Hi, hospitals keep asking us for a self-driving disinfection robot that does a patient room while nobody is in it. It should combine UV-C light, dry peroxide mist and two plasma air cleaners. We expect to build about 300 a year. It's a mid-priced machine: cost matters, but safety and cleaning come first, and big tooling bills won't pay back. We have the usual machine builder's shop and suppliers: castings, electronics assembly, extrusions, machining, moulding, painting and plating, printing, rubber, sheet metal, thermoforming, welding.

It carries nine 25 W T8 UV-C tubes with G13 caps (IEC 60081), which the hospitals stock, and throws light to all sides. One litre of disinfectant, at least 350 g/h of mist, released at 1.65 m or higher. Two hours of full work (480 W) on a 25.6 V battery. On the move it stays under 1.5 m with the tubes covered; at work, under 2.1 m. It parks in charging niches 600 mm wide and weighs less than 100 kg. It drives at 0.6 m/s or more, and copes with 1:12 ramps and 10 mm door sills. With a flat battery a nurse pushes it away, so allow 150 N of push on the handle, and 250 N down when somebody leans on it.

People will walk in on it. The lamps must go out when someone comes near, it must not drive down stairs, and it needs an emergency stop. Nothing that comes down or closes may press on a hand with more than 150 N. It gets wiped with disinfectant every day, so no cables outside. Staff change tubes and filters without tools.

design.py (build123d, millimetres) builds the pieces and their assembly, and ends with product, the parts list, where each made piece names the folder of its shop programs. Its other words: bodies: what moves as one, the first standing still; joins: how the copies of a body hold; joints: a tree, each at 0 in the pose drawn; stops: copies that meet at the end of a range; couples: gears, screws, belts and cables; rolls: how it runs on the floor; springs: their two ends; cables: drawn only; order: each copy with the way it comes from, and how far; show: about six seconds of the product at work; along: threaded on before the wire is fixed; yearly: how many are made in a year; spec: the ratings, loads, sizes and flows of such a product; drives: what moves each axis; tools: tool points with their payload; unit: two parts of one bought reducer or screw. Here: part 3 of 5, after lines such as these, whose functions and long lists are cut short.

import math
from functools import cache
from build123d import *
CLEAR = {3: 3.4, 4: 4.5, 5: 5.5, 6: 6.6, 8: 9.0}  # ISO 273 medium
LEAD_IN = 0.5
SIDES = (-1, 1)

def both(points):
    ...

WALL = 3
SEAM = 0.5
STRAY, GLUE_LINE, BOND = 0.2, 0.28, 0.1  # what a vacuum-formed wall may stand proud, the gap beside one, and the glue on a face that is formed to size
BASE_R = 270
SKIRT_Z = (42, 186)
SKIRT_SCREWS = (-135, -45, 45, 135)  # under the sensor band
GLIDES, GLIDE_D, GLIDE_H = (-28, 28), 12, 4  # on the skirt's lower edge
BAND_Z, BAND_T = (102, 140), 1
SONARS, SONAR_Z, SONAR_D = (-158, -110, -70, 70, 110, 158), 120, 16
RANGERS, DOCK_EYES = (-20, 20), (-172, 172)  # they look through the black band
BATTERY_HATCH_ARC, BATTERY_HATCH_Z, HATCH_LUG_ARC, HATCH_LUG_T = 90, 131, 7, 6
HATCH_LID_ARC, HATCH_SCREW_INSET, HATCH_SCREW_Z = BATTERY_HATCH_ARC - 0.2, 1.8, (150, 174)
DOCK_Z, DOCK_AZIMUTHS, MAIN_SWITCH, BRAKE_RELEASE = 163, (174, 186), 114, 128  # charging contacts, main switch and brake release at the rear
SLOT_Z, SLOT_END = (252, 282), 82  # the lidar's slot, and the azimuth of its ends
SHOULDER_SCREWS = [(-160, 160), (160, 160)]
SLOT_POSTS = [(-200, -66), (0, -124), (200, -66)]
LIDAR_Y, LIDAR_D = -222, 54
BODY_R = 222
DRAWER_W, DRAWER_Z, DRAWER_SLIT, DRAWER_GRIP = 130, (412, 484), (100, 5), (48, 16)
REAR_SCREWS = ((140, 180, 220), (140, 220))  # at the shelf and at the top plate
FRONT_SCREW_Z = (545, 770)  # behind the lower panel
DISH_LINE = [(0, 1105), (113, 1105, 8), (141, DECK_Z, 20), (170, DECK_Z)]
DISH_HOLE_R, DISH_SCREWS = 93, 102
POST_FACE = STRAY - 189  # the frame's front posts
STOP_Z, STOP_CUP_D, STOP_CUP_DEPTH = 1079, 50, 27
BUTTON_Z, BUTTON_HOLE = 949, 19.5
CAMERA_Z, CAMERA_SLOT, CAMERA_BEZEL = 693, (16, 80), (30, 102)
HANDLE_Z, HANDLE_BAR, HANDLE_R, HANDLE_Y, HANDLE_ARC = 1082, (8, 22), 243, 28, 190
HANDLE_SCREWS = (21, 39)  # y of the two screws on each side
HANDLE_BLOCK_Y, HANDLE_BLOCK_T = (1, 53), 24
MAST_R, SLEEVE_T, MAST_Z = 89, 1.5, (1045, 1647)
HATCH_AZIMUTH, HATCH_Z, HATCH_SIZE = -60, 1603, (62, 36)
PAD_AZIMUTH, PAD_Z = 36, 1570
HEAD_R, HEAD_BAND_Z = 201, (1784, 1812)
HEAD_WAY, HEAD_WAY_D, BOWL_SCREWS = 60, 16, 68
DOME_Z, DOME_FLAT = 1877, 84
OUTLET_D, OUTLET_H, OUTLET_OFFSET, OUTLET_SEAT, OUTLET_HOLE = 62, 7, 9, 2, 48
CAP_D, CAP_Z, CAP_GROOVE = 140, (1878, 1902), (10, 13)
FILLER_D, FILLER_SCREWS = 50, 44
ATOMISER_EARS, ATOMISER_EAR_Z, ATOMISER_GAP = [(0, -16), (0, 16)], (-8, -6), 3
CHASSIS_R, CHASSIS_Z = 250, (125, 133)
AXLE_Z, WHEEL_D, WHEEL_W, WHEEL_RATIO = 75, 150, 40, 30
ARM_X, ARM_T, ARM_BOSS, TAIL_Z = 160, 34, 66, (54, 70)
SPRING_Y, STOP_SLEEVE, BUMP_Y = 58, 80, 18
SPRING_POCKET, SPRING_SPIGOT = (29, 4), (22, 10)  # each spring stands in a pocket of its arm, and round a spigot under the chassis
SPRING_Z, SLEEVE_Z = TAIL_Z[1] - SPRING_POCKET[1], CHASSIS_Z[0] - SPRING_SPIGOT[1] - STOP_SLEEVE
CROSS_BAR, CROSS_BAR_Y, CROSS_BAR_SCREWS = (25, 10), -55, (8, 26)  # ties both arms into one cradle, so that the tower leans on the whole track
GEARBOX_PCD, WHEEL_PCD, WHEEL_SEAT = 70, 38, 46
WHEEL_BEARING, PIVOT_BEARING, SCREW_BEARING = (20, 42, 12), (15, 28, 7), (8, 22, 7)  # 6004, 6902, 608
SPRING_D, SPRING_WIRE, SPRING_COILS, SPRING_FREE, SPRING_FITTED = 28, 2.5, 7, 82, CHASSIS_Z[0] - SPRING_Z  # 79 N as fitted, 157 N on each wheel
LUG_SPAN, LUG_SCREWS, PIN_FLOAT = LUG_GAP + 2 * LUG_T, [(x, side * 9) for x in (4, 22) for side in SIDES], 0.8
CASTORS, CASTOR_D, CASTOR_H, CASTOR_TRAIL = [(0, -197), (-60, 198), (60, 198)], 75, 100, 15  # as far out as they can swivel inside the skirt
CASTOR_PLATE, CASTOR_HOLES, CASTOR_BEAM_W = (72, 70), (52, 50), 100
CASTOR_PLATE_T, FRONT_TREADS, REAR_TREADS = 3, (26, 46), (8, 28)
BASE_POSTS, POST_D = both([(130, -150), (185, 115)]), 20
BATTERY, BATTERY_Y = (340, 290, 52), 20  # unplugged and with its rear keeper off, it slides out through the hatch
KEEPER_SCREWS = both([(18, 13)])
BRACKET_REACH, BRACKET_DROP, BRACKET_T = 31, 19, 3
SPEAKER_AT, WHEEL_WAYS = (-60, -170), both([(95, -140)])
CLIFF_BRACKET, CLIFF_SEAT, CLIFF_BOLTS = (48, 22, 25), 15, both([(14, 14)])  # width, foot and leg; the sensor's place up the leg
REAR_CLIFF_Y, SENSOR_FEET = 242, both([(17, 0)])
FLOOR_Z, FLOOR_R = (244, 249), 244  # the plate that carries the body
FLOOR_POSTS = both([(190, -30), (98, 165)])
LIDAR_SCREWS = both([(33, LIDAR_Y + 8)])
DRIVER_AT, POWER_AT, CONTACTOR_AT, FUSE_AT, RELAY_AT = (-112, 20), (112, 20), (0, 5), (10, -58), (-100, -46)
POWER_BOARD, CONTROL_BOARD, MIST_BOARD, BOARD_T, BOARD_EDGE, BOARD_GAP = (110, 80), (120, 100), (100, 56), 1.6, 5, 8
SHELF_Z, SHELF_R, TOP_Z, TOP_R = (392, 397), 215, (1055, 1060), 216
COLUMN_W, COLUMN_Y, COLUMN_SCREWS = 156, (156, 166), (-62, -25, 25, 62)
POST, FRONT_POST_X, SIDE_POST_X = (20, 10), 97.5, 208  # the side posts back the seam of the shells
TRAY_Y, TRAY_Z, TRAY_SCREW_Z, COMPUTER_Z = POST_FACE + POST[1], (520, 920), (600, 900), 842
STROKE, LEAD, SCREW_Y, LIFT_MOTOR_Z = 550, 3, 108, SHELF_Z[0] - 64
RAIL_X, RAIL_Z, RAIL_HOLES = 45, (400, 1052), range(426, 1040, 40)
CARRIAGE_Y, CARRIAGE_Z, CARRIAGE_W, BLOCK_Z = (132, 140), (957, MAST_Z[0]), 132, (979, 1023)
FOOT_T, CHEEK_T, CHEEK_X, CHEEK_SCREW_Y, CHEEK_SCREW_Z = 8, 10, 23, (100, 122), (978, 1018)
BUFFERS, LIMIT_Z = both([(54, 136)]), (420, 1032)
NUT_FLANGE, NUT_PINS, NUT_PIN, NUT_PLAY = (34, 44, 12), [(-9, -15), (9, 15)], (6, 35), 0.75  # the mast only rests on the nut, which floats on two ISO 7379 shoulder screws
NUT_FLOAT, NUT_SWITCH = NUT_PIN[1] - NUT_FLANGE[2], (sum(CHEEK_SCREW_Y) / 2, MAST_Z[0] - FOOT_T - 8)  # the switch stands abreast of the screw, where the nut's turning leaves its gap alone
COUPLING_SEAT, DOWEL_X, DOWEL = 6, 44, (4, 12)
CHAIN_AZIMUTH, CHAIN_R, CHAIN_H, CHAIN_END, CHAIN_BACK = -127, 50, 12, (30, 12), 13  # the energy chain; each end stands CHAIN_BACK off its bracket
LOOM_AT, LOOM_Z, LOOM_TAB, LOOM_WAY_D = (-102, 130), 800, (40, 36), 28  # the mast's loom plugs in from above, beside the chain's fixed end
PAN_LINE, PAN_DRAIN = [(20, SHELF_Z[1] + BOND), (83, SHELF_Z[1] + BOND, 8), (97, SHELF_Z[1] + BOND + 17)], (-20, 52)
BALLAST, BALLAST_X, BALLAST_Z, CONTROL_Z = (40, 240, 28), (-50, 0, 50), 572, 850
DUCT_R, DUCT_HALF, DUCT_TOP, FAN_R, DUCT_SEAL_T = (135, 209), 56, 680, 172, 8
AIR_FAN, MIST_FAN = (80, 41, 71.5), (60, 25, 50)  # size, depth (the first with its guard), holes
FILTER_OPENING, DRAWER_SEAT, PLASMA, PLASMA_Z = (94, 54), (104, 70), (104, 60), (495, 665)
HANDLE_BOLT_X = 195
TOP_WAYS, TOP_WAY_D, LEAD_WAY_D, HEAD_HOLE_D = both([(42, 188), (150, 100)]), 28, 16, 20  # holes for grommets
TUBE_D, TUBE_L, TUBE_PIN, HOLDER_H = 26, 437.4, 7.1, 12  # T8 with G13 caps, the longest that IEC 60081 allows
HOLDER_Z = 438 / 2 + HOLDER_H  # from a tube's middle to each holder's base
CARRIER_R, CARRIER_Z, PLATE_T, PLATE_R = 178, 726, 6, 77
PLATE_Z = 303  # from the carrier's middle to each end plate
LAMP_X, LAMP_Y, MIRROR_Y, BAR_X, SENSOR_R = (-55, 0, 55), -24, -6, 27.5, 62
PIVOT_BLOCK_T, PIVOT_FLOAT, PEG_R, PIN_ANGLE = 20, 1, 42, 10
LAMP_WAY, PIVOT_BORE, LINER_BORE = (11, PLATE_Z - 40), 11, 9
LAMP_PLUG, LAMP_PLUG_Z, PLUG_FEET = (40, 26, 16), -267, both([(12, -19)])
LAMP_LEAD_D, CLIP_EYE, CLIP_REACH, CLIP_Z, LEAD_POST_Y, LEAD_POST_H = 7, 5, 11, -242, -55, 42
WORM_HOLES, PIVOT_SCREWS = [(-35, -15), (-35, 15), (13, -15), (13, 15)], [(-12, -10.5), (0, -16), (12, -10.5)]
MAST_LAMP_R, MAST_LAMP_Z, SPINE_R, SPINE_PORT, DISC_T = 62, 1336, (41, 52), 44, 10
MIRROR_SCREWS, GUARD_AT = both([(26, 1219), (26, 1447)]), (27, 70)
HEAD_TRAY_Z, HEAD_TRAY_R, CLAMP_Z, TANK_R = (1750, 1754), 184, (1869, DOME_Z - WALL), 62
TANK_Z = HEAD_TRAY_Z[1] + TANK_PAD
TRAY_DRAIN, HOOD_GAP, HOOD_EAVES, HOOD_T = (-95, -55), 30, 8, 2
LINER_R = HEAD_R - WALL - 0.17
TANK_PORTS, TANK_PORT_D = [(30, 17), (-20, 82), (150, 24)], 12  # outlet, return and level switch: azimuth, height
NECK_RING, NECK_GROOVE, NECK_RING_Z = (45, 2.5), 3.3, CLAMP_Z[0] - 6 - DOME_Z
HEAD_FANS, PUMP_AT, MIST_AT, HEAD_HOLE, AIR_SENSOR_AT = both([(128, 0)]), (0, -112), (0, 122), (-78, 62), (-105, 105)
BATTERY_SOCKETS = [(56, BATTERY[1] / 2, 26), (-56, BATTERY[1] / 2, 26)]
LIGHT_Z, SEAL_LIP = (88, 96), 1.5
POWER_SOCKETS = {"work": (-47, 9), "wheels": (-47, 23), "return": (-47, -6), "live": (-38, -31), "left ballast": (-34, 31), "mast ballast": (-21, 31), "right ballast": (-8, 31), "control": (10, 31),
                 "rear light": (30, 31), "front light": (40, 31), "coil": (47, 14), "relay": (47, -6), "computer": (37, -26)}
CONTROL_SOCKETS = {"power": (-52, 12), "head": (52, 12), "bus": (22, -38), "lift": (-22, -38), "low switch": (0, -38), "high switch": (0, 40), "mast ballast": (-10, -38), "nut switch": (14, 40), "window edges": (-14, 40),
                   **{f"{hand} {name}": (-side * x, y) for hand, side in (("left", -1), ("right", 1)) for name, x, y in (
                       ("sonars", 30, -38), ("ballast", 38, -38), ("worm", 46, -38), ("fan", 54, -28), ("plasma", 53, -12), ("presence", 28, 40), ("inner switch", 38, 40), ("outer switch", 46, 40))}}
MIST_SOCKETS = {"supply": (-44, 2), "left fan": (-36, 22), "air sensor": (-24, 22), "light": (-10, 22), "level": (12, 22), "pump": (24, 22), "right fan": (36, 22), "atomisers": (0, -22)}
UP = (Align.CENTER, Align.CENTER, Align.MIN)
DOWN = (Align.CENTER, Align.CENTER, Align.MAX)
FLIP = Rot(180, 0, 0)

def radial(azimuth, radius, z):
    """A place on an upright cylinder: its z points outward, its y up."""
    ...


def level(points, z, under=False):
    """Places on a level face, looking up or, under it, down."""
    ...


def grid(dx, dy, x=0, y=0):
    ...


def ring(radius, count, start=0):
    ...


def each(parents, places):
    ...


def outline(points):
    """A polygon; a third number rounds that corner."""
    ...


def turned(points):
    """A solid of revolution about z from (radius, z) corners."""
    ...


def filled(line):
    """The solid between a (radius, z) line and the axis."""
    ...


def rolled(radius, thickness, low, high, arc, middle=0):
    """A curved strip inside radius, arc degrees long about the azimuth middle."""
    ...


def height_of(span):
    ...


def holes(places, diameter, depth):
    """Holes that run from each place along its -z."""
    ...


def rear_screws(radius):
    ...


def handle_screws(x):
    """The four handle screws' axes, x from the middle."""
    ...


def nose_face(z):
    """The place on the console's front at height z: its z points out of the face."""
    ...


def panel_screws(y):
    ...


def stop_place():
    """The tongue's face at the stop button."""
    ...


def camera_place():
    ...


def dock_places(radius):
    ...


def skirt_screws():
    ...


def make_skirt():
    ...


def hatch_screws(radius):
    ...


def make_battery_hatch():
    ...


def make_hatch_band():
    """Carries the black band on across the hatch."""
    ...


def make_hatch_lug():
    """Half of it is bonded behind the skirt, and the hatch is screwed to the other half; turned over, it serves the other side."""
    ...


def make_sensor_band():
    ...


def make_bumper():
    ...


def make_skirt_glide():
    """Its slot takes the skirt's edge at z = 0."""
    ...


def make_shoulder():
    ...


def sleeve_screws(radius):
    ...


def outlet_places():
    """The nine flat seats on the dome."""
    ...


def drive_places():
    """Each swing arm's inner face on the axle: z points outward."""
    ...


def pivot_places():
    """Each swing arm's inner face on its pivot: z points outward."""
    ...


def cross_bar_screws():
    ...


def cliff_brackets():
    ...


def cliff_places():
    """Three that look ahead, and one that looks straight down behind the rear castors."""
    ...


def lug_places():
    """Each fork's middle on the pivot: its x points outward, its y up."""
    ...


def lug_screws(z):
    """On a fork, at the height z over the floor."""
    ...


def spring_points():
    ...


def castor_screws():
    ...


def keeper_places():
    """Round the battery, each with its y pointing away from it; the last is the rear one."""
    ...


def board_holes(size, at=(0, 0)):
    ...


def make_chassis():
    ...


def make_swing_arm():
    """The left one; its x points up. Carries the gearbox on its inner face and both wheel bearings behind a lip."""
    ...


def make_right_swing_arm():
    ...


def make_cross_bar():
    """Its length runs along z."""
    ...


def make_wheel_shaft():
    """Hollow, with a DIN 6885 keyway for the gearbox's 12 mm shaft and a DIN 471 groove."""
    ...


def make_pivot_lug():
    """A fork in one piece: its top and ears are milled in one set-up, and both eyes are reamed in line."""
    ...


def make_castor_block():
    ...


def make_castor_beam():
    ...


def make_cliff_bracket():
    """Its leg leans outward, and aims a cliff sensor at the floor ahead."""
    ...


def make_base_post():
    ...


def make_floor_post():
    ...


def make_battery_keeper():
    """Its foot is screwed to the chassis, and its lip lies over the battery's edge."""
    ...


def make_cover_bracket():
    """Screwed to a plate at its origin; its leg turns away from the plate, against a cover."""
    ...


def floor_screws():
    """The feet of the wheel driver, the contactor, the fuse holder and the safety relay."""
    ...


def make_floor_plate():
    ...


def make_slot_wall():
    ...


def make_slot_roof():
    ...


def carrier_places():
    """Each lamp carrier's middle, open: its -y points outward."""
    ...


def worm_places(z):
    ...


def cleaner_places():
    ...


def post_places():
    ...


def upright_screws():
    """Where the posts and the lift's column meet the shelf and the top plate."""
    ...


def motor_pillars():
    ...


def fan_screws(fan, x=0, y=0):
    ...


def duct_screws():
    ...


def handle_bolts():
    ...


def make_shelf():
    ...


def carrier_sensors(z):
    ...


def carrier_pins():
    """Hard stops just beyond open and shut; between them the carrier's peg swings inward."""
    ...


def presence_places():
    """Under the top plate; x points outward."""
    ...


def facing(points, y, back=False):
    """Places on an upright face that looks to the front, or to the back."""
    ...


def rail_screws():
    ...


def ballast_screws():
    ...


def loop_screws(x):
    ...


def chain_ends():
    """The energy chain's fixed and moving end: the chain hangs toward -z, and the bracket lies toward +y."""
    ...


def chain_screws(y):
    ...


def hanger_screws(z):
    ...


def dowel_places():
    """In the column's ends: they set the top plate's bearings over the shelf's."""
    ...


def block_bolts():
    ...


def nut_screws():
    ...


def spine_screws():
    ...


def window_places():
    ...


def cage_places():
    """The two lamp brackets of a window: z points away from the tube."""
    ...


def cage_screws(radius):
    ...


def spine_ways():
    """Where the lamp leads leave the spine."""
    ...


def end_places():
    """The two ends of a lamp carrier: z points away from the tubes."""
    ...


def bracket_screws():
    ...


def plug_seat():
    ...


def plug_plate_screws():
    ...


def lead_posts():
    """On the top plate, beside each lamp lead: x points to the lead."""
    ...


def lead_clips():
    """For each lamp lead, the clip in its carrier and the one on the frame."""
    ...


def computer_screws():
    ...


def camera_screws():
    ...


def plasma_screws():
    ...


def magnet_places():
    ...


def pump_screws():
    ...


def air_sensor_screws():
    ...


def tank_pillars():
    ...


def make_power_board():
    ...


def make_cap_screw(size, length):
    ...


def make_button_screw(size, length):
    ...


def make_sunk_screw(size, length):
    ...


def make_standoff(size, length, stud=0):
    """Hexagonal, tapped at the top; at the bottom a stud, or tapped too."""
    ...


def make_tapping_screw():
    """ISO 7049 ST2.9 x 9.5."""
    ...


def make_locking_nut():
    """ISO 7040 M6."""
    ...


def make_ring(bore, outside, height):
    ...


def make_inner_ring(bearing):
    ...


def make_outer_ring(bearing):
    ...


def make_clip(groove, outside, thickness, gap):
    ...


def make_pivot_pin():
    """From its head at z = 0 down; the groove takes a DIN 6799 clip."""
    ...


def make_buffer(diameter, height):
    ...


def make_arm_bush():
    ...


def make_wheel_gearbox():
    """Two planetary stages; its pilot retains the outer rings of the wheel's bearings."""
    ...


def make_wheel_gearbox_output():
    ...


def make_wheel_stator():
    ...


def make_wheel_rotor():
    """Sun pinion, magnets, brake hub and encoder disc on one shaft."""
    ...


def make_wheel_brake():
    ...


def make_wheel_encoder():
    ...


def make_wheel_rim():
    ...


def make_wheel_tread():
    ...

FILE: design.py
def make_castor_plate():
    with BuildPart() as top:
        with BuildSketch():
            RectangleRounded(*CASTOR_PLATE, 8)
        extrude(amount=-CASTOR_PLATE_T)
        Cylinder(28, 15, align=DOWN)
        with Locations((0, 0, -8)):
            Cylinder(22, 4, align=DOWN, mode=Mode.SUBTRACT)
        holes([Pos(0, 0, -8)], 30.2, 8)
        holes(level(grid(*CASTOR_HOLES), 0), CLEAR[6], CASTOR_PLATE_T)
    return top.part


def make_castor_fork(treads):
    axle = CASTOR_D / 2 - CASTOR_H
    race = turned([(0, -8.1), (21.9, -8.1), (21.9, -11.9), (15, -11.9), (15, -15.1), (27, -15.1), (27, -22), (0, -22)])
    leg = outline([(18, -21), (-20, -21), (-CASTOR_TRAIL - 14, axle - 14, 10), (-CASTOR_TRAIL + 16, axle - 14, 12)])
    with BuildPart() as fork:
        with BuildSketch(Plane.YZ):
            add(leg)
        extrude(amount=treads[0] - 0.2, both=True)
        add(race)
        holes([Pos(30, -CASTOR_TRAIL, axle) * Rot(0, 90, 0)], 12.1, 60)
    return fork.part

def make_castor_wheels(treads):
    r, (inner, outer) = CASTOR_D / 2, treads
    half = [(6, inner), (r, inner, 6), (r, outer, 6), (r - 12, outer), (r - 14, outer - 5), (14, outer - 5), (12, outer), (0, outer)]
    return turned([*[(p[0], -p[1], *p[2:]) for p in half[::-1]], *half])


def make_case(size, feet=(), hole=4.5, radius=3):
    """An electrical unit on z = 0, with a 2 mm foot for each fixing screw."""
    with BuildPart() as case:
        with BuildSketch():
            RectangleRounded(size[0], size[1], radius)
        extrude(amount=size[2])
        if feet:
            with BuildSketch():
                with Locations(*feet):
                    RectangleRounded(14, 14, 2)
            extrude(amount=2)
            holes(level(feet, 2), hole, 2)
    return case.part


def make_battery():
    block = make_case(BATTERY, radius=8)
    with BuildPart() as battery:
        add(block)
        fillet(battery.edges().group_by(Axis.Z)[-1], 3)
        with Locations(*BATTERY_SOCKETS):
            Box(36, 24, 16)  # keyed, for the load and for the charger
    return battery.part


def make_wheel_driver():
    block = make_case((100, 74, 26), grid(112, 56))
    with BuildPart() as driver:
        add(block)
        with Locations((0, -8, 26)):
            with GridLocations(9, 1, 11, 1):
                Box(2.5, 56, 10, align=UP)
        with Locations((0, 30, 26)):
            Box(90, 10, 10, align=UP)  # plug-in terminals
    return driver.part


def make_contactor():
    block = make_case((44, 52, 46), [(0, -32), (0, 32)], radius=12)
    with BuildPart() as contactor:
        add(block)
        with Locations(*both([(12, 0)])):
            Cylinder(8, 56, align=UP)  # a rubber boot on each stud
    return contactor.part


def make_lidar():
    head = filled([(LIDAR_D / 2, 0), (LIDAR_D / 2, 28), (LIDAR_D / 2 - 2, 37, 3), (5, 37)])
    with BuildPart() as lidar:
        with BuildSketch():
            with Locations((0, 2)):
                RectangleRounded(76, 52, 8)
        extrude(amount=-36)
        add(head)
        holes(level([(x, y - LIDAR_Y) for x, y in LIDAR_SCREWS], 0), 3, 8)
    return lidar.part


def make_sonar():
    return filled([(SONAR_D / 2, -11), (SONAR_D / 2, BAND_T - 0.1)])


def make_dock_contact():
    return filled([(7, -16), (7, 0), (12, 0), (12, 2), (9, 4)])


def make_main_switch():
    """Its body stands behind the skirt; the knob passes the nut."""
    return filled([(17, -36), (17, -WALL - 0.6), (10, -WALL - 0.6), (10, 5), (8, 5), (7, 13)])


def make_release_body():
    """Behind the drum sits a switch whose two contacts open as soon as the knob leaves its rest."""
    return turned([(0, -34), (9, -34), (9, -19), (10, -19), (10, 0), (12, 0), (12, 2), (4.05, 2), (4.05, -8), (8.1, -8), (8.1, -17), (0, -17)])


def make_release_knob():
    """A quarter turn winds both wires onto its drum and drops into a detent."""
    drum = filled([(8, -16.9), (8, -8.1), (4, -8.1), (4, 2.2), (11, 2.2), (11, 4)])
    with BuildPart() as knob:
        add(drum)
        with BuildSketch(Plane.XY.offset(4)):
            SlotOverall(36, 7, rotation=90)
        extrude(amount=10)
    return knob.part


def make_infrared_eye():
    """Lies in the skirt's wall, behind the sensor band."""
    return filled([(SONAR_D / 2, -11), (SONAR_D / 2, -0.3)])


def make_speaker():
    return turned([(0, 10), (21, 2), (21, 0), (25, 0), (25, 3), (14, 14), (16, 14), (16, 24), (0, 24)])


def make_floor_light():
    return rolled(BASE_R - WALL, 6, *LIGHT_Z, 116)


def make_status_light():
    return rolled(LINER_R - 2, 3, HEAD_BAND_Z[0] + 9, HEAD_BAND_Z[1] - 9, 352)


def make_rail():
    with BuildPart() as rail:
        with BuildSketch(Plane.XY.offset(RAIL_Z[0])):
            with Locations((0, -5)):
                Rectangle(15, 10)
            with Locations(*both([(7.5, -7)])):
                Rectangle(2.4, 2.4, mode=Mode.SUBTRACT)
        extrude(amount=RAIL_Z[1] - RAIL_Z[0])
        holes(facing([(0, z) for z in RAIL_HOLES], -10), 3.5, 10)
        holes(facing([(0, z) for z in RAIL_HOLES], -10), 6, 4.5)
    return rail.part


def make_rail_block():
    with BuildPart() as block:
        with BuildSketch():
            with Locations((0, -10)):
                Rectangle(32, 12)
            with Locations((0, -5)):
                Rectangle(15.1, 10.1, mode=Mode.SUBTRACT)
            with Locations(*both([(7.5, -7)])):
                Rectangle(2.3, 2.3)
        extrude(amount=21, both=True)
        holes(facing(grid(25, 20), -16), 3, 4.5)
    return block.part


def make_lead_screw():
    """The coupling's seat is turned down under the core of the M8 x 1 thread, so that the lock nut passes it."""
    low, top, seat = SHELF_Z[0], TOP_Z[1], COUPLING_SEAT / 2
    blank = filled([(seat - LEAD_IN, low - 39), (seat, low - 38.5), (seat, low - 23), (3.4, low - 23), (4, low - 22.4), (4, low), (6, low), (6, top - 1), (3.99, top - 1), (3.99, top + 15), (3.5, top + 15.5)])
    with BuildPart() as spindle:
        add(blank)
        with Locations((seat + 1.5, 0, low - 33)):
            Box(4, 8, 12, mode=Mode.SUBTRACT)
    return spindle.part


def make_lead_nut():
    with BuildPart() as nut:
        with BuildSketch():
            RectangleRounded(*NUT_FLANGE[:2], 3)
        extrude(amount=-NUT_FLANGE[2])
        Cylinder(10, 30, align=DOWN)
        holes([Pos()], 12.1, 30)
        holes(level(NUT_PINS, 0), NUT_PIN[0] + 2 * NUT_PLAY, NUT_FLANGE[2])
    return nut.part


def make_coupling():
    hubs = turned([(4, 0), (12.5, 0), (12.5, 11), (11, 11), (11, 19), (12.5, 19), (12.5, 30), (COUPLING_SEAT / 2, 30), (COUPLING_SEAT / 2, 15), (4, 15)])
    with BuildPart() as coupling:
        add(hubs)
        holes(coupling_screws(12.5), 4, 11)
    return coupling.part


def coupling_screws(radius):
    return [radial(90, radius, z) for z in (6, 24)]


def make_lift_motor():
    case = turned([(0, -126), (19, -126), (19, -110), (21, -110), (21, -46), (20.5, -46), (20.5, -45), (21, -45), (21, 0), (12.5, 0), (12.5, 2), (4.05, 2), (4.05, -20), (0, -20)])
    with BuildPart() as motor:
        add(case)
        holes(level(ring(17.5, 4, 45), 0), 4, 8)
    return motor.part


def make_lift_motor_shaft():
    blank = filled([(4, -20), (4, 22.5), (3.5, 23)])
    with BuildPart() as shaft:
        add(blank)
        with Locations((5.5, 0, 16)):
            Box(4, 8, 14, mode=Mode.SUBTRACT)
    return shaft.part


def make_worm_motor():
    with BuildPart() as motor:
        with BuildSketch():
            with Locations((-11, 0)):
                RectangleRounded(58, 40, 3)
        extrude(amount=-33)
        with Locations(Location((-66, 0, -16.5), (0, 90, 0))):
            Cylinder(15.75, 52)
        Cylinder(6.5, 1, align=UP)
        holes([Pos(0, 0, 1)], 8.1, 34)
        holes([Pos(0, 0, -11.9)], 30.4, 9.2)
        holes(level(WORM_HOLES, 0), 4, 6)
    return motor.part


def make_worm_shaft():
    with BuildPart() as shaft:
        with Locations((0, 0, 15)):
            Cylinder(4, 48, align=DOWN)
        chamfer(shaft.edges().sort_by(Axis.Z)[-1], LEAD_IN)
        with Locations((0, 0, -12)):
            Cylinder(15, 9, align=DOWN)  # the worm wheel
        with Locations((7, 0, 9)):
            Box(8, 8, 12, mode=Mode.SUBTRACT)
    return shaft.part


def make_proximity_switch(reach):
    """M8 x 1, set so that its face stands reach beyond its lock nut."""
    with BuildPart() as switch:
        with Locations((0, 0, -reach)):
            Cylinder(4, 34, align=UP)
        with BuildSketch():
            RegularPolygon(6.5, 6, major_radius=False)
        extrude(amount=4)
    return switch.part


def make_tube():
    """Its pins lie along x."""
    r, half = TUBE_D / 2, TUBE_L / 2
    glass = filled([(r - 1, -half), (r - 0.5, -half + 16), (r, -half + 18), (r, half - 18), (r - 0.5, half - 16), (r - 1, half)])
    with BuildPart() as tube:
        add(glass)
        with Locations(*both([(6.35, 0)])):
            Cylinder(1.15, TUBE_L + 2 * TUBE_PIN)  # G13
    return tube.part


def make_lamp_holder():
    """G13, push-in: each pin snaps past a contact. Its base lies on z = 0, and the tube toward -z."""
    with BuildPart() as holder:
        with BuildSketch():
            with Locations((0, 0.75)):
                RectangleRounded(27, 27.5, 4)
        extrude(amount=-HOLDER_H)
        Cylinder(4, 5, align=UP)
        with BuildSketch(Plane.XY.offset(-HOLDER_H)):
            with Locations(*both([(6.35, 0)])):
                Circle(1.2)
                Polygon((-0.8, 0), (-0.8, -2), (-2, -8), (-2, -14), (2, -14), (2, -8), (0.8, -2), (0.8, 0), align=None)
        extrude(amount=7.2, mode=Mode.SUBTRACT)
        holes([Pos(0, 10.5, 0)], 3, 8)
    return holder.part


def make_computer():
    with BuildPart() as computer:
        with BuildSketch():
            RectangleRounded(120, 124, 6)
        extrude(amount=36)
        with Locations((0, 0, 36)):
            with GridLocations(8, 1, 13, 1):
                Box(2.5, 120, 9, align=UP)
        holes(level(grid(100, 100), 0, True), 4, 8)  # VESA 100
    return computer.part


def make_camera():
    with BuildPart() as camera:
        with BuildSketch():
            SlotOverall(90, 25, rotation=90)
        extrude(amount=25)
        holes(level([(0, y) for y in (-28, 0, 22)], 25), 9, 1)
        holes(level([(x, z - CAMERA_Z) for x, z in camera_screws()], 0, True), 3, 7)
    return camera.part


def make_stop_body():
    barrel = turned([(0, -24), (11, -24), (11, 0), (14.75, 0), (14.75, 11), (8.1, 11), (8.1, -10), (0, -10)])
    with BuildPart() as body:
        add(barrel)
        with Locations((0, 0, -24)):
            Box(15, 15, 23, align=DOWN)  # two contacts, normally closed
    return body.part


def make_stop_head():
    return turned([(0, -5), (8, -5), (8, 20), (19, 22), (19, 34, 3), (10, 38.5, 20), (0, 39)])


def make_start_button():
    return filled([(7, -36), (7, -24), (9.5, -24), (9.5, 0), (11, 0), (10.5, 1.8), (8, 2)])


def make_fan(sizes):
    size, depth, pitch = sizes
    with BuildPart() as fan:
        with BuildSketch():
            RectangleRounded(size, size, 4)
            Circle(size / 2 - 1.5, mode=Mode.SUBTRACT)
            Circle(0.22 * size)
        extrude(amount=depth)
        with Locations((0, 0, depth / 2)):
            with PolarLocations(0.34 * size, 7):
                Box(0.3 * size, size / 4, 1.2, rotation=(40, 0, 0))
        holes(level(grid(pitch, pitch), depth), CLEAR[4], depth)
    return fan.part


def make_air_fan():
    """Its wire guard keeps fingers off while the drawer is out."""
    bare = make_fan(AIR_FAN)
    with BuildPart() as fan:
        add(bare)
        with BuildSketch():
            for radius in (32, 25):
                Circle(radius + 0.8)
                Circle(radius - 0.8, mode=Mode.SUBTRACT)
            for turn in (45, 135):
                Rectangle(AIR_FAN[0], 1.6, rotation=turn)
        extrude(amount=1.6)
    return fan.part


def make_plasma_module():
    with BuildPart() as module:
        with Locations((0, 0, PLASMA[1] / 2)):
            Box(PLASMA[0], height_of(PLASMA_Z), PLASMA[1])
        with Locations((0, 0, 38)):
            with GridLocations(14, 1, 7, 1):
                Box(11, 200, 38, mode=Mode.SUBTRACT)
        holes(level(grid(80, 140), 0, True), 4, 8)
    return module.part


def make_pump():
    block = make_case((34, 40, 34), [(-24, 0), (24, 0)], 3.4, 8)
    with BuildPart() as pump:
        add(block)
        Cylinder(13.5, 62, align=UP)
    return pump.part


def make_atomiser():
    body = turned([(0, -2), (6, -2), (7, 0), (10, 0, 0.6), (10, -13), (4, -15), (4, -21), (0, -21)])
    with BuildPart() as atomiser:
        add(body)
        with Locations((0, 0, -18)):
            Cylinder(1.6, 19, rotation=(0, 90, 0))  # the ring line runs through
        with BuildSketch(Plane.XY.offset(ATOMISER_EAR_Z[0])):
            SlotCenterToCenter(math.dist(*ATOMISER_EARS), 7, rotation=90)
        extrude(amount=height_of(ATOMISER_EAR_Z))
        holes(level(ATOMISER_EARS, ATOMISER_EAR_Z[1]), 3.2, height_of(ATOMISER_EAR_Z))
    return atomiser.part


def make_level_switch():
    return filled([(0.5, -13), (3.4, -9.5), (4.5, -6.7), (4, -6.7), (4, 0), (6, 0), (6, 10)])


def make_loom_socket():
    """Its flange stands on z = 0."""
    return filled([(9.5, -12), (9.5, 0), (12, 0), (12, 3), (9, 3), (9, 13)])


def make_loom_plug():
    """Its coupling ring screws 10 mm onto the socket."""
    return turned([(9, 0), (12, 0), (12, 14), (10, 15), (10, 32), (0, 32), (0, 10), (9, 10)])


def make_lead_clip():
    """A cushioned P-clip on z = 0: its screw stands at the origin, and its eye runs along y."""
    with BuildPart() as clip:
        with BuildSketch(Plane.XZ):
            with Locations((CLIP_REACH, CLIP_EYE)):
                Circle(CLIP_EYE)
            with Locations((CLIP_REACH, 0)):
                Rectangle(CLIP_REACH + 5, 2, align=(Align.MAX, Align.MIN))
            with Locations((CLIP_REACH, CLIP_EYE)):
                Circle(LAMP_LEAD_D / 2, mode=Mode.SUBTRACT)
        extrude(amount=5, both=True)
        holes([Pos(0, 0, 2)], CLEAR[4], 2)
    return clip.part


def make_cable_clamp():
    """An end of the energy chain; a rubber jaw in its slot grips the leads."""
    with BuildPart() as clamp:
        with BuildSketch():
            with Locations((0, CHAIN_BACK)):
                Rectangle(CHAIN_END[0], CHAIN_BACK + CHAIN_H / 2, align=(Align.CENTER, Align.MAX))
            SlotOverall(23, 7, mode=Mode.SUBTRACT)
        extrude(amount=CHAIN_END[1])
        holes(chain_screws(CHAIN_BACK), 3, 8)
    return clamp.part


def make_drain_nipple():
    """M6, flush with the floor that it drains."""
    return turned([(1.6, -WALL), (3, -WALL), (3, 0), (5.5, 0), (5.5, 3), (2.3, 3), (2.3, 12), (1.6, 12)])


def make_grommet(hole, wall):
    """For a wall that lies under z = 0."""
    r = hole / 2
    return turned([(r - 1.5, -wall - 1.5), (r + 1, -wall - 1.5), (r + 2, -wall), (r, -wall), (r, 0), (r + 2, 0), (r + 2, 1.5, 1), (r - 1.5, 1.5)])


def make_tank_seal():
    """An 8 mm stem squeezes its wall by a sixth."""
    r = TANK_PORT_D / 2
    return turned([(3.6, -5.2), (r - 0.4, -5.2), (r + 0.8, -3.7), (r, -3.7), (r, 0), (r + 2, 0), (r + 2, SEAL_LIP), (3.6, SEAL_LIP)])


def make_hose_nipple():
    return turned([(1.1, -9.5), (3.4, -9.5), (4.5, -6.7), (4, -6.7), (4, 0), (6, 0), (6, 3), (1.6, 3), (1.6, 12), (1.1, 12)])


def make_arm_spring():
    return make_ring(SPRING_D - 2 * SPRING_WIRE, SPRING_D, SPRING_FITTED)


def bracket_places():
    """Four under the chassis for the skirt; three on the shelf and two under the top plate for the rear shell."""
    rows = ((SKIRT_SCREWS, BASE_R, CHASSIS_Z[0], 0), (REAR_SCREWS[0], BODY_R, SHELF_Z[1], 180), (REAR_SCREWS[1], BODY_R, TOP_Z[0], 0))
    return [Rot(0, 0, a) * Pos(0, BRACKET_REACH + WALL - r, z) * Rot(0, turn, 0) for azimuths, r, z, turn in rows for a in azimuths]


def atomiser_places():
    return each(outlet_places(), [Pos(OUTLET_OFFSET, 0, BOND + OUTLET_H - 2 - ATOMISER_GAP)])


def tank_ports(radius):
    return [radial(a, radius, TANK_Z + z) for a, z in TANK_PORTS]


def board_places(height):
    """The four fixing points of the power, the control and the mist board."""
    feet = level(board_holes(POWER_BOARD, POWER_AT), FLOOR_Z[1]) + facing(board_holes(CONTROL_BOARD, (0, CONTROL_Z)), COLUMN_Y[1], True)
    return each(feet + level(board_holes(MIST_BOARD, MIST_AT), HEAD_TRAY_Z[1]), [Pos(0, 0, height)])


def screw_block_places():
    return [Pos(0, SCREW_Y, SHELF_Z[0]), Pos(0, SCREW_Y, TOP_Z[1]) * Rot(0, 180, 0)]


def pivot_block_places():
    """Left below, left above, right below, right above."""
    return [at for low, high in zip(worm_places(SHELF_Z[0]), worm_places(TOP_Z[1])) for at in (low, high * FLIP)]


def carrier_ends():
    return each(carrier_places(), end_places())


def side_holders():
    return each(carrier_ends(), level([(x, LAMP_Y) for x in LAMP_X], HOLDER_Z))


def mast_holders():
    return each(each(window_places(), cage_places()), [Pos(0, -MAST_LAMP_R, 0)])


def copies(piece, name):
    return [place * piece for place in PLACES[name]]


def socket(board, name):
    """A socket's place on its board's face."""
    spot = {"Power board": POWER_SOCKETS, "Control board": CONTROL_SOCKETS, "Mist board": MIST_SOCKETS}[board][name]
    return PLACES[board][0] * Pos(*spot, BOARD_T)


PLACES = {
    "Chassis": [Pos()],
    "Castor block": [Pos(*CASTORS[0], (CASTOR_H + CHASSIS_Z[0]) / 2) * Rot(0, 90, 0)],
    "Castor beam": [Pos(0, CASTORS[1][1] - (CASTOR_BEAM_W - CASTOR_PLATE[1]) / 2, (CASTOR_H + CHASSIS_Z[0]) / 2) * Rot(0, 90, 0)],
    "Front castor plate": level(CASTORS[:1], CASTOR_H),
    "Front castor fork": level(CASTORS[:1], CASTOR_H),
    "Front castor wheels": each(level(CASTORS[:1], CASTOR_H), [Pos(0, -CASTOR_TRAIL, CASTOR_D / 2 - CASTOR_H) * Rot(0, 90, 0)]),
    "Rear castor plate": level(CASTORS[1:], CASTOR_H),
    "Rear castor fork": level(CASTORS[1:], CASTOR_H),
    "Rear castor wheels": each(level(CASTORS[1:], CASTOR_H), [Pos(0, -CASTOR_TRAIL, CASTOR_D / 2 - CASTOR_H) * Rot(0, 90, 0)]),
    "Castor screw": level(castor_screws(), CHASSIS_Z[1]),
    "Castor nut": level(castor_screws(), CASTOR_H - CASTOR_PLATE_T, True),
    "Pivot lug": lug_places(),
    "Lug screw": each(lug_places(), lug_screws(CHASSIS_Z[1] + 1)),
    "Lug washer": each(lug_places(), lug_screws(CHASSIS_Z[1])),
    "Swing arm": drive_places()[:1],
    "Right swing arm": drive_places()[1:],
    "Cross bar": [Pos(0, CROSS_BAR_Y, AXLE_Z - ARM_BOSS / 2 - CROSS_BAR[1] / 2) * Rot(0, 90, 0)],
    "Cross bar screw": cross_bar_screws(),
    "Arm bush": each(pivot_places(), [FLIP, Pos(0, 0, ARM_T)]),
    "Pivot pin": each(pivot_places(), [Pos(0, 0, (ARM_T + LUG_SPAN) / 2)]),
    "Pin clip": each(pivot_places(), [Pos(0, 0, (ARM_T - LUG_SPAN) / 2 - PIN_FLOAT - 1.05)]),
    "Wheel bearing inner ring": each(drive_places(), [Pos(0, 0, 19), Pos(0, 0, 7)]),
    "Wheel bearing outer ring": each(drive_places(), [Pos(0, 0, 19), Pos(0, 0, 7)]),
    "Wheel shaft": drive_places(),
    "Shaft circlip": each(drive_places(), [Pos(0, 0, 5.8)]),
    "Wheel gearbox": drive_places(),
    "Gearbox output": drive_places(),
    "Wheel stator": drive_places(),
    "Wheel rotor": drive_places(),
    "Wheel brake": drive_places(),
    "Wheel encoder": drive_places(),
    "Gearbox screw": each(drive_places(), level(ring(GEARBOX_PCD / 2, 4, 45), ARM_T)),
    "Wheel rim": drive_places(),
    "Wheel tread": drive_places(),
    "Wheel bolt": each(drive_places(), level(ring(WHEEL_PCD / 2, 4, 45), WHEEL_SEAT + 8)),
    "Arm spring": level(spring_points(), SPRING_Z),
    "Spring spigot": level(spring_points(), CHASSIS_Z[0], True),
    "Bump stop": level(both([(ARM_X + ARM_T / 2, BUMP_Y)]), CHASSIS_Z[0]),
    "Stop sleeve": level(spring_points(), SLEEVE_Z),
    "Stop washer": level(spring_points(), SLEEVE_Z - 2),
    "Stop bolt": level(spring_points(), SLEEVE_Z - 2, True),
    "Floor light": [Pos(), Rot(0, 0, 180)],
    "Speaker": level([SPEAKER_AT], CHASSIS_Z[1]),
    "Cliff sensor": cliff_places(),
    "Cliff sensor screw": each(cliff_places(), level(SENSOR_FEET, 2)),
    "Cliff bracket": cliff_brackets(),
    "Cliff bracket screw": each(cliff_brackets(), level(CLIFF_BOLTS, 2)),
    "Base post": level(BASE_POSTS, CHASSIS_Z[1]),
    "Base post screw": level(BASE_POSTS, CHASSIS_Z[0], True),
    "Cover bracket": bracket_places(),
    "Bracket screw": each(bracket_places(), [Pos(0, 0, -BRACKET_T) * FLIP]),
    "Battery": [Pos(0, BATTERY_Y, CHASSIS_Z[1])],
    "Battery keeper": keeper_places(),
    "Keeper screw": each(keeper_places(), level(KEEPER_SCREWS, 2)),
    "Floor plate": [Pos()],
    "Floor screw": level(BASE_POSTS, FLOOR_Z[1]),
    "Floor post": level(FLOOR_POSTS, FLOOR_Z[1]),
    "Floor post screw": level(FLOOR_POSTS, FLOOR_Z[0], True),
    "Lidar": [Pos(0, LIDAR_Y, FLOOR_Z[0])],
    "Lidar screw": level(LIDAR_SCREWS, FLOOR_Z[1]),
    "Wheel driver": level([DRIVER_AT], FLOOR_Z[1]),
    "Contactor": level([CONTACTOR_AT], FLOOR_Z[1]),
    "Fuse holder": level([FUSE_AT], FLOOR_Z[1]),
    "Safety relay": level([RELAY_AT], FLOOR_Z[1]),
    "Unit screw": level(floor_screws(), FLOOR_Z[1] + 2),
    "Power board": level([POWER_AT], FLOOR_Z[1] + BOARD_GAP),
    "Board standoff": board_places(0),
    "Board screw": board_places(BOARD_GAP + BOARD_T)[:8] + board_places(BOARD_GAP + BOARD_T + HOOD_GAP + HOOD_T)[8:],
    "Skirt": [Pos()],
    "Skirt screw": skirt_screws(),
    "Sensor band": [Pos()],
    "Sonar": [radial(a, BASE_R, SONAR_Z) for a in SONARS],
    "Ranger": [radial(a, BASE_R, SONAR_Z) for a in RANGERS],
    "Dock eye": [radial(a, BASE_R, SONAR_Z) for a in DOCK_EYES],
    "Bumper": [Pos(), Rot(0, 0, 180)],
    "Skirt glide": [Rot(0, 0, a) * Pos(0, WALL / 2 - BASE_R, SKIRT_Z[0]) for a in GLIDES],
    "Hatch lug": [Rot(0, 0, 180 + side * BATTERY_HATCH_ARC / 2) * Pos(0, 0, sum(HATCH_SCREW_Z) / 2) * Rot(0, 90 + side * 90, 0) for side in SIDES],
    "Battery hatch": [Pos()],
    "Hatch band": [Pos()],
    "Hatch screw": hatch_screws(BASE_R),
    "Dock contact": dock_places(BASE_R),
    "Dock nut": dock_places(BASE_R - WALL - 3.2),
    "Main switch": [radial(MAIN_SWITCH, BASE_R, DOCK_Z)],
    "Release body": [radial(BRAKE_RELEASE, BASE_R, DOCK_Z)],
    "Release knob": [radial(BRAKE_RELEASE, BASE_R, DOCK_Z)],
    "Switch nut": [radial(MAIN_SWITCH, BASE_R, DOCK_Z), radial(BRAKE_RELEASE, BASE_R - WALL - 3.3, DOCK_Z)],
    "Shoulder": [Pos()],
    "Shoulder screw": level(SHOULDER_SCREWS, SLOT_Z[0]),
    "Slot post": level(SLOT_POSTS, SLOT_Z[0]),
    "Slot wall": [Pos()],
    "Slot roof": [Pos()],
    "Roof screw": level(SLOT_POSTS, SLOT_Z[1] + 2),
    "Shelf": [Pos()],
    "Shelf screw": level(FLOOR_POSTS, SHELF_Z[1]),
    "Frame post": post_places(),
    "Column": [Pos()],
    "Column dowel": each(dowel_places(), [Pos(0, 0, 4 - DOWEL[1])]),
    "Lower frame screw": level(upright_screws(), SHELF_Z[0], True),
    "Top plate": [Pos()],
    "Top grommet": level(TOP_WAYS, TOP_Z[1]),
    "Presence sensor": presence_places(),
    "Presence screw": each(presence_places(), level(SENSOR_FEET, 2)),
    "Upper frame screw": level(upright_screws(), TOP_Z[1]),
    "Rail": level(both([(RAIL_X, COLUMN_Y[0])]), 0),
    "Rail block": [Pos(side * RAIL_X, COLUMN_Y[0], z) for side in SIDES for z in BLOCK_Z],
    "Rail screw": facing(rail_screws(), COLUMN_Y[0] - 5.5),
    "Carriage plate": [Pos()],
    "Block bolt": facing(block_bolts(), CARRIAGE_Y[0]),
    "Cheek": level(both([(CHEEK_X, 0)]), 0),
    "Cheek screw": facing(both([(CHEEK_X, z) for z in CHEEK_SCREW_Z]), CARRIAGE_Y[1], True),
    "Lift buffer": level(BUFFERS, SHELF_Z[1], True) + level(BUFFERS, TOP_Z[0]),
    "Screw block": screw_block_places(),
    "Screw bearing inner ring": each(screw_block_places(), [Pos(0, 0, -14), Pos(0, 0, -7)]),
    "Screw bearing outer ring": each(screw_block_places(), [Pos(0, 0, -14), Pos(0, 0, -7)]),
    "Block screw": each(screw_block_places(), level(both([(21, 0)]), -17, True)),
    "Lead screw": [Pos(0, SCREW_Y, 0)],
    "Lead nut": [Pos(0, SCREW_Y, MAST_Z[0] - FOOT_T)],
    "Nut screw": level(nut_screws(), MAST_Z[0] - FOOT_T, True),
    "Nut switch": [Pos(-CHEEK_X - CHEEK_T / 2, *NUT_SWITCH) * Rot(0, -90, 0)],
    "Lock nut": [Pos(0, SCREW_Y, SHELF_Z[0] - 20.5)],
    "Coupling": [Pos(0, SCREW_Y, LIFT_MOTOR_Z + 9)],
    "Coupling screw": each([Pos(0, SCREW_Y, LIFT_MOTOR_Z + 9)], [coupling_screws(11.5)[0], coupling_screws(COUPLING_SEAT / 2 + 7.5)[1]]),
    "Lift motor": [Pos(0, SCREW_Y, LIFT_MOTOR_Z)],
    "Lift motor shaft": [Pos(0, SCREW_Y, LIFT_MOTOR_Z)],
    "Motor plate": [Pos(0, SCREW_Y, 0)],
    "Motor screw": level([(x, y + SCREW_Y) for x, y in ring(17.5, 4, 45)], LIFT_MOTOR_Z + 4),
    "Motor pillar": level(motor_pillars(), LIFT_MOTOR_Z + 4),
    "Pillar screw": level(motor_pillars(), LIFT_MOTOR_Z, True) + level(motor_pillars(), SHELF_Z[1]),
    "Lift switch": facing([(0, z) for z in LIMIT_Z], COLUMN_Y[1], True),
    "Ballast": facing([(x, BALLAST_Z) for x in BALLAST_X], COLUMN_Y[1], True),
    "Ballast screw": facing(ballast_screws(), COLUMN_Y[1] + 2, True),
    "Loop bracket": [Pos()],
    "Loop screw": loop_screws(-COLUMN_W / 2 - 2),
    "Cable clamp": chain_ends(),
    "Chain screw": each(chain_ends(), chain_screws(CHAIN_BACK + 2)),
    "Chain hanger": chain_ends()[1:],
    "Hanger screw": each(chain_ends()[1:], hanger_screws(MAST_Z[0] - FOOT_T - 2)),
    "Drip pan": [Pos()],
    "Drain nipple": level([PAN_DRAIN], SHELF_Z[1], True) + level([TRAY_DRAIN], HEAD_TRAY_Z[0], True),
    "Control board": facing([(0, CONTROL_Z)], COLUMN_Y[1] + BOARD_GAP, True),
    "Front tray": [Pos()],
    "Tray screw": facing(both([(FRONT_POST_X, z) for z in TRAY_SCREW_Z]), TRAY_Y + 2, True),
    "Computer": facing([(0, COMPUTER_Z)], TRAY_Y + 2, True),
    "Computer screw": facing(computer_screws(), TRAY_Y),
    "Camera standoff": facing(camera_screws(), TRAY_Y - 25, True),
    "Depth camera": facing([(0, CAMERA_Z)], TRAY_Y - 25),
    "Camera screw": facing(camera_screws(), TRAY_Y + 2, True),
    "Shell standoff": facing([(0, z) for z in FRONT_SCREW_Z], TRAY_Y),
    "Standoff screw": facing([(0, z) for z in FRONT_SCREW_Z], TRAY_Y + 2, True),
    "Duct": cleaner_places(),
    "Duct screw": each(cleaner_places(), level(duct_screws(), SHELF_Z[1] + 1)),
    "Duct seal": cleaner_places(),
    "Plasma module": each(cleaner_places(), facing([(0, sum(PLASMA_Z) / 2)], -DUCT_R[0] - 1)),
    "Air baffle": cleaner_places(),
    "Drawer seal": cleaner_places(),
    "Plasma screw": each(cleaner_places(), facing(plasma_screws(), -DUCT_R[0], True)),
    "Air fan": each(cleaner_places(), level([(0, -FAN_R)], SHELF_Z[0], True)),
    "Air fan screw": each(cleaner_places(), level(fan_screws(AIR_FAN, 0, -FAN_R), SHELF_Z[0] - AIR_FAN[1], True)),
    "Drawer seat": cleaner_places(),
    "Filter drawer": cleaner_places(),
    "Drawer magnet": each(cleaner_places(), magnet_places()),
    "Filter": each(cleaner_places(), level([(0, -FAN_R)], DRAWER_Z[0] + 4)),
    "Pivot block": pivot_block_places(),
    "Bearing shim": each(pivot_block_places()[::2], [Pos(0, 0, -PIVOT_BEARING[2] - 2 * PIVOT_FLOAT)]),
    "Pivot bearing inner ring": each(pivot_block_places(), [Pos(0, 0, -PIVOT_BEARING[2] - PIVOT_FLOAT)]),
    "Pivot bearing outer ring": each(pivot_block_places(), [Pos(0, 0, -PIVOT_BEARING[2] - PIVOT_FLOAT)]),
    "Worm motor": worm_places(SHELF_Z[0] - PIVOT_BLOCK_T),
    "Worm motor shaft": each(carrier_places(), [Pos(0, 0, SHELF_Z[0] - PIVOT_BLOCK_T - CARRIER_Z) * Rot(0, 0, 180)]),
    "Worm screw": each(worm_places(SHELF_Z[1]), level(WORM_HOLES, 0)),
    "Top block screw": each(worm_places(TOP_Z[1] + PIVOT_BLOCK_T), level(WORM_HOLES, 0)),

    "Carrier pivot": each(carrier_ends()[::2], [Pos(0, 0, PLATE_Z + PLATE_T)]),
    "Hollow pivot": each(carrier_places(), [Pos(0, 0, PLATE_Z + PLATE_T)]),
    "Pivot liner": each(carrier_places(), [Pos(0, 0, PLATE_Z + PLATE_T + SEAM)]),
    "End plate": each(carrier_ends(), [Pos(0, 0, PLATE_Z)]),
    "Cable bush": each(carrier_places(), [Pos(0, 0, PLATE_Z)]),
    "Pivot screw": each(carrier_ends(), level(PIVOT_SCREWS, PLATE_Z, True)),
    "Tie bar": each(carrier_places(), level(both([(BAR_X, 0)]), 0)),
    "Bar screw": each(carrier_ends(), level(both([(BAR_X, 0)]), PLATE_Z + PLATE_T)),
    "Carrier peg": each(carrier_places(), level([(SENSOR_R, 0), (PEG_R, 0)], PLATE_Z + PLATE_T)),
    "Carrier pin": carrier_pins(),
    "Carrier switch": carrier_sensors(TOP_Z[1]),
    "Carrier reflector": carrier_places(),
    "Carrier grommet": each(carrier_ends()[1::2], facing([LAMP_WAY], MIRROR_Y)),
    "Plug plate": carrier_places(),
    "Plug plate screw": each(carrier_places(), plug_plate_screws()),
    "Lamp plug": each(carrier_places(), plug_seat()),
    "Lamp plug screw": each(each(carrier_places(), plug_seat()), level(PLUG_FEET, 2)),
    "Lead post": lead_posts(),
    "Lead clip": lead_clips(),
    "Lead clip screw": each(lead_clips(), [Pos(0, 0, 2)]),
    "Lamp bracket": carrier_ends(),
    "Lamp bracket screw": each(carrier_ends(), facing(bracket_screws(), MIRROR_Y - 1)),
    "Door": each(carrier_places(), [Pos(0, -CARRIER_R, -CARRIER_Z) * Rot(0, 0, 180)]),
    "Side holder": side_holders(),
    "Side holder screw": each(side_holders(), [Pos(0, 10.5, 1)]),
    "Side tube": each(carrier_places(), level([(x, LAMP_Y) for x in LAMP_X], 0)),
    "Mast foot": [Pos()],
    "Foot screw": level(both([(CHEEK_X, y) for y in CHEEK_SCREW_Y]), MAST_Z[0]),
    "Mast disc": [Pos(0, 0, MAST_Z[0]), Pos(0, 0, MAST_Z[1] - DISC_T)],
    "Spine": [Pos()],
    "Spine grommet": spine_ways(),
    "Spine bolt": level(spine_screws(), MAST_Z[0] - FOOT_T, True),
    "Spine screw": level(spine_screws(), MAST_Z[1]),
    "Mast reflector": window_places(),
    "Reflector screw": each(window_places(), facing(MIRROR_SCREWS, -SPINE_R[0] - 1)),
    "Mast bracket": each(window_places(), cage_places()),
    "Guard rod": each(window_places(), level(both([(GUARD_AT[0], -GUARD_AT[1])]), MAST_LAMP_Z)),
    "Cage screw": cage_screws(SPINE_R[0] + 1.5),
    "Mast holder": mast_holders(),
    "Mast holder screw": each(mast_holders(), [Pos(0, 10.5, 1.5)]),
    "Mast tube": each(window_places(), [Pos(0, -MAST_LAMP_R, MAST_LAMP_Z)]),
    "Mast plug": [radial(HATCH_AZIMUTH, SPINE_R[1], HATCH_Z + 10)],
    "Mast grommet": [Pos(0, 0, MAST_Z[0] + DISC_T)],
    "Loom socket": level([LOOM_AT], LOOM_Z),
    "Loom plug": level([LOOM_AT], LOOM_Z + 3),
    "Socket nut": level([LOOM_AT], LOOM_Z - 2, True),
    "Mast sleeve": [Pos()],
    "Sleeve screw": sleeve_screws(MAST_R),
    "Mast hatch": [Rot(0, 0, HATCH_AZIMUTH) * Pos(0, 0, HATCH_Z)],
    "Mast pad": [Rot(0, 0, side * PAD_AZIMUTH) * Pos(0, 0, PAD_Z) for side in SIDES],
    "Window edge": window_places(),
    "Front shell": [Pos()],
    "Rear shell": [Pos()],
    "Front shell screw": [radial(0, BODY_R + STRAY, z) for z in FRONT_SCREW_Z],
    "Rear shell screw": rear_screws(BODY_R + STRAY / 2),
    "Handle riser": level(both([(HANDLE_BOLT_X, sum(HANDLE_SCREWS) / 2)]), TOP_Z[1]),
    "Handle block": [Pos(side * HANDLE_BOLT_X, 0, HANDLE_Z) * Rot(0, 90 - side * 90, 0) for side in SIDES],
    "Handle bolt": level(both(handle_bolts()), HANDLE_Z + HANDLE_BLOCK_T / 2),
    "Handle": [Pos()],
    "Handle screw": handle_screws(HANDLE_R + HANDLE_BAR[0] / 2 - 0.3),
    "Upper panel": [Pos()],
    "Lower panel": [Pos()],
    "Upper rib": [Pos()],
    "Lower rib": [Pos()],
    "Panel screw": panel_screws(POST_FACE - 5),
    "Camera bezel": [camera_place()],
    "Camera window": [camera_place() * Pos(0, 0, -8)],
    "Button bezel": [nose_face(BUTTON_Z) * Pos(0, 0, GLUE_LINE)],
    "Start button": [nose_face(BUTTON_Z) * Pos(0, 0, 2 + GLUE_LINE)],
    "Button nut": [nose_face(BUTTON_Z) * Pos(0, 0, -WALL - 3.2)],
    "Deck standoff": level(ring(DISH_SCREWS, 4, 45), TOP_Z[1]),
    "Wiper": [Pos()],
    "Deck": [Pos()],
    "Deck screw": level(ring(DISH_SCREWS, 4, 45), DISH_LINE[0][1]),
    "Stop cup": [stop_place()],
    "Stop body": [stop_place() * Pos(0, 0, -STOP_CUP_DEPTH)],
    "Stop head": [stop_place() * Pos(0, 0, -STOP_CUP_DEPTH)],
    "Stop nut": [stop_place() * Pos(0, 0, -STOP_CUP_DEPTH - 9)],
    "Bowl": [Pos()],
    "Tray pillar": level(ring(BOWL_SCREWS, 3), MAST_Z[1] + WALL),
    "Head tray": [Pos()],
    "Tray seal": [Pos()],
    "Head screw": level(ring(BOWL_SCREWS, 3), HEAD_TRAY_Z[1]),
    "Head grommet": level([HEAD_HOLE], HEAD_TRAY_Z[1]),
    "Tank pillar": level(tank_pillars(), HEAD_TRAY_Z[1]),
    "Mist fan": level(HEAD_FANS, HEAD_TRAY_Z[1]),
    "Mist fan screw": level([p for at in HEAD_FANS for p in fan_screws(MIST_FAN, *at)], HEAD_TRAY_Z[1] + MIST_FAN[1]),
    "Pump": level([PUMP_AT], HEAD_TRAY_Z[1]),
    "Pump screw": level(pump_screws(), HEAD_TRAY_Z[1] + 2),
    "Mist board": level([MIST_AT], HEAD_TRAY_Z[1] + BOARD_GAP),
    "Hood pillar": board_places(BOARD_GAP + BOARD_T)[8:],
    "Board hood": level([MIST_AT], HEAD_TRAY_Z[1] + BOARD_GAP + BOARD_T + HOOD_GAP),
    "Tank pad": [Pos(0, 0, HEAD_TRAY_Z[1])],
    "Tank": [Pos(0, 0, TANK_Z)],
    "Tank seal": tank_ports(TANK_R),
    "Level switch": tank_ports(TANK_R + SEAL_LIP)[2:],
    "Air sensor": level([AIR_SENSOR_AT], HEAD_TRAY_Z[1]),
    "Sensor screw": level(air_sensor_screws(), HEAD_TRAY_Z[1] + 2),
    "Hose nipple": tank_ports(TANK_R + SEAL_LIP)[:2],
    "Tank clamp": [Pos()],
    "Clamp screw": level(tank_pillars(), CLAMP_Z[1]),
    "Band liner": [Pos()],
    "Status light": [Pos()],
    "Status band": [Pos()],
    "Dome": [Pos()],
    "Outlet": each(outlet_places(), [Pos(0, 0, BOND)]),
    "Atomiser": atomiser_places(),
    "Atomiser screw": each(atomiser_places(), level(ATOMISER_EARS, ATOMISER_EAR_Z[0], True)),
    "Filler neck": [Pos(0, 0, DOME_Z)],
    "Neck gasket": [Pos(0, 0, DOME_Z)],
    "Neck ring": [Pos(0, 0, DOME_Z + NECK_RING_Z)],
    "Neck screw": level(ring(FILLER_SCREWS, 4, 45), DOME_Z + 5),
    "Filler cap": [Pos(0, 0, CAP_Z[0])],
}

if __name__ == "__main__":
    assembly = Compound(children=[
        *copies(make_chassis(), "Chassis"),  # Chassis
        *copies(make_castor_block(), "Castor block"),  # Castor block
        *copies(make_castor_beam(), "Castor beam"),  # Castor beam
        *copies(make_castor_plate(), "Front castor plate"),  # Front castor plate
        *copies(make_castor_fork(FRONT_TREADS), "Front castor fork"),  # Front castor fork
        *copies(make_castor_wheels(FRONT_TREADS), "Front castor wheels"),  # Front castor wheels
        *copies(make_castor_plate(), "Rear castor plate"),  # Rear castor plate
        *copies(make_castor_fork(REAR_TREADS), "Rear castor fork"),  # Rear castor fork
        *copies(make_castor_wheels(REAR_TREADS), "Rear castor wheels"),  # Rear castor wheels
        *copies(make_sunk_screw(6, 45), "Castor screw"),  # Castor screw
        *copies(make_locking_nut(), "Castor nut"),  # Castor nut
        *copies(make_pivot_lug(), "Pivot lug"),  # Pivot lug
        *copies(make_cap_screw(5, 20), "Lug screw"),  # Lug screw
        *copies(make_ring(5.3, 10, 1), "Lug washer"),  # Lug washer
        *copies(make_swing_arm(), "Swing arm"),  # Swing arm
        *copies(make_right_swing_arm(), "Right swing arm"),  # Right swing arm
        *copies(make_cross_bar(), "Cross bar"),  # Cross bar
        *copies(make_cap_screw(6, 20), "Cross bar screw"),  # Cross bar screw
        *copies(make_arm_bush(), "Arm bush"),  # Arm bush
        *copies(make_pivot_pin(), "Pivot pin"),  # Pivot pin
        *copies(make_clip(8, 16, 1, 6.4), "Pin clip"),  # Pin clip
        *copies(make_inner_ring(WHEEL_BEARING), "Wheel bearing inner ring"),  # Wheel bearing inner ring
        *copies(make_outer_ring(WHEEL_BEARING), "Wheel bearing outer ring"),  # Wheel bearing outer ring
        *copies(make_wheel_shaft(), "Wheel shaft"),  # Wheel shaft
        *copies(make_clip(19, 25, 1.2, 3), "Shaft circlip"),  # Shaft circlip
        *copies(make_wheel_gearbox(), "Wheel gearbox"),  # Wheel gearbox
        *copies(make_wheel_gearbox_output(), "Gearbox output"),  # Gearbox output
        *copies(make_wheel_stator(), "Wheel stator"),  # Wheel stator
        *copies(make_wheel_rotor(), "Wheel rotor"),  # Wheel rotor
        *copies(make_wheel_brake(), "Wheel brake"),  # Wheel brake
        *copies(make_wheel_encoder(), "Wheel encoder"),  # Wheel encoder
        *copies(make_cap_screw(5, 45), "Gearbox screw"),  # Gearbox screw
        *copies(make_wheel_rim(), "Wheel rim"),  # Wheel rim
        *copies(make_wheel_tread(), "Wheel tread"),  # Wheel tread
        *copies(make_cap_screw(5, 16), "Wheel bolt"),  # Wheel bolt
        *copies(make_arm_spring(), "Arm spring"),  # Arm spring
        *copies(make_ring(6.2, *SPRING_SPIGOT), "Spring spigot"),  # Spring spigot
        *copies(make_buffer(10, 2), "Bump stop"),  # Bump stop
        *copies(make_ring(6.2, 10, STOP_SLEEVE), "Stop sleeve"),  # Stop sleeve
        *copies(make_ring(6.4, 30, 2), "Stop washer"),  # Stop washer
        *copies(make_cap_screw(6, 100), "Stop bolt"),  # Stop bolt
        *copies(make_floor_light(), "Floor light"),  # Floor light
        *copies(make_speaker(), "Speaker"),  # Speaker
        *copies(make_case((20, 16, 10), SENSOR_FEET, CLEAR[3]), "Cliff sensor"),  # Cliff sensor
        *copies(make_cap_screw(3, 8), "Cliff sensor screw"),  # Cliff sensor screw
        *copies(make_cliff_bracket(), "Cliff bracket"),  # Cliff bracket
        *copies(make_cap_screw(4, 8), "Cliff bracket screw"),  # Cliff bracket screw
        *copies(make_base_post(), "Base post"),  # Base post
        *copies(make_cap_screw(5, 16), "Base post screw"),  # Base post screw
        *copies(make_cover_bracket(), "Cover bracket"),  # Cover bracket
        *copies(make_cap_screw(5, 8), "Bracket screw"),  # Bracket screw
        *copies(make_battery(), "Battery"),  # Battery
        *copies(make_battery_keeper(), "Battery keeper"),  # Battery keeper
        *copies(make_cap_screw(5, 8), "Keeper screw"),  # Keeper screw
        *copies(make_floor_plate(), "Floor plate"),  # Floor plate
        *copies(make_sunk_screw(5, 16), "Floor screw"),  # Floor screw
        *copies(make_floor_post(), "Floor post"),  # Floor post
        *copies(make_cap_screw(5, 16), "Floor post screw"),  # Floor post screw
        *copies(make_lidar(), "Lidar"),  # Lidar
        *copies(make_sunk_screw(3, 10), "Lidar screw"),  # Lidar screw
        *copies(make_wheel_driver(), "Wheel driver"),  # Wheel driver
        *copies(make_contactor(), "Contactor"),  # Contactor
        *copies(make_case((46, 20, 22), both([(30, 0)])), "Fuse holder"),  # Fuse holder
        *copies(make_case((90, 23, 70), both([(52, 0)])), "Safety relay"),  # Safety relay
        *copies(make_cap_screw(4, 6), "Unit screw"),  # Unit screw
        *copies(make_power_board(), "Power board"),  # Power board
        *copies(make_standoff(3, 8, 6), "Board standoff"),  # Board standoff
        *copies(make_cap_screw(3, 6), "Board screw"),  # Board screw
        *copies(make_skirt(), "Skirt"),  # Skirt
        *copies(make_sunk_screw(3, 8), "Skirt screw"),  # Skirt screw
        *copies(make_sensor_band(), "Sensor band"),  # Sensor band
        *copies(make_sonar(), "Sonar"),  # Sonar
        *copies(make_infrared_eye(), "Ranger"),  # Ranger
        *copies(make_infrared_eye(), "Dock eye"),  # Dock eye
        *copies(make_bumper(), "Bumper"),  # Bumper
        *copies(make_skirt_glide(), "Skirt glide"),  # Skirt glide
        *copies(make_hatch_lug(), "Hatch lug"),  # Hatch lug
        *copies(make_battery_hatch(), "Battery hatch"),  # Battery hatch
        *copies(make_hatch_band(), "Hatch band"),  # Hatch band
        *copies(make_tapping_screw(), "Hatch screw"),  # Hatch screw
        *copies(make_dock_contact(), "Dock contact"),  # Dock contact
        *copies(make_ring(14, 20, 3), "Dock nut"),  # Dock nut
        *copies(make_main_switch(), "Main switch"),  # Main switch
        *copies(make_release_body(), "Release body"),  # Release body
        *copies(make_release_knob(), "Release knob"),  # Release knob
        *copies(make_ring(20, 26, 3), "Switch nut"),  # Switch nut
        *copies(make_shoulder(), "Shoulder"),  # Shoulder
        *copies(make_button_screw(4, 8), "Shoulder screw"),  # Shoulder screw
        *copies(make_standoff(4, 30, 8), "Slot post"),  # Slot post
        *copies(make_slot_wall(), "Slot wall"),  # Slot wall
        *copies(make_slot_roof(), "Slot roof"),  # Slot roof
        *copies(make_button_screw(4, 8), "Roof screw"),  # Roof screw
        *copies(make_shelf(), "Shelf"),  # Shelf
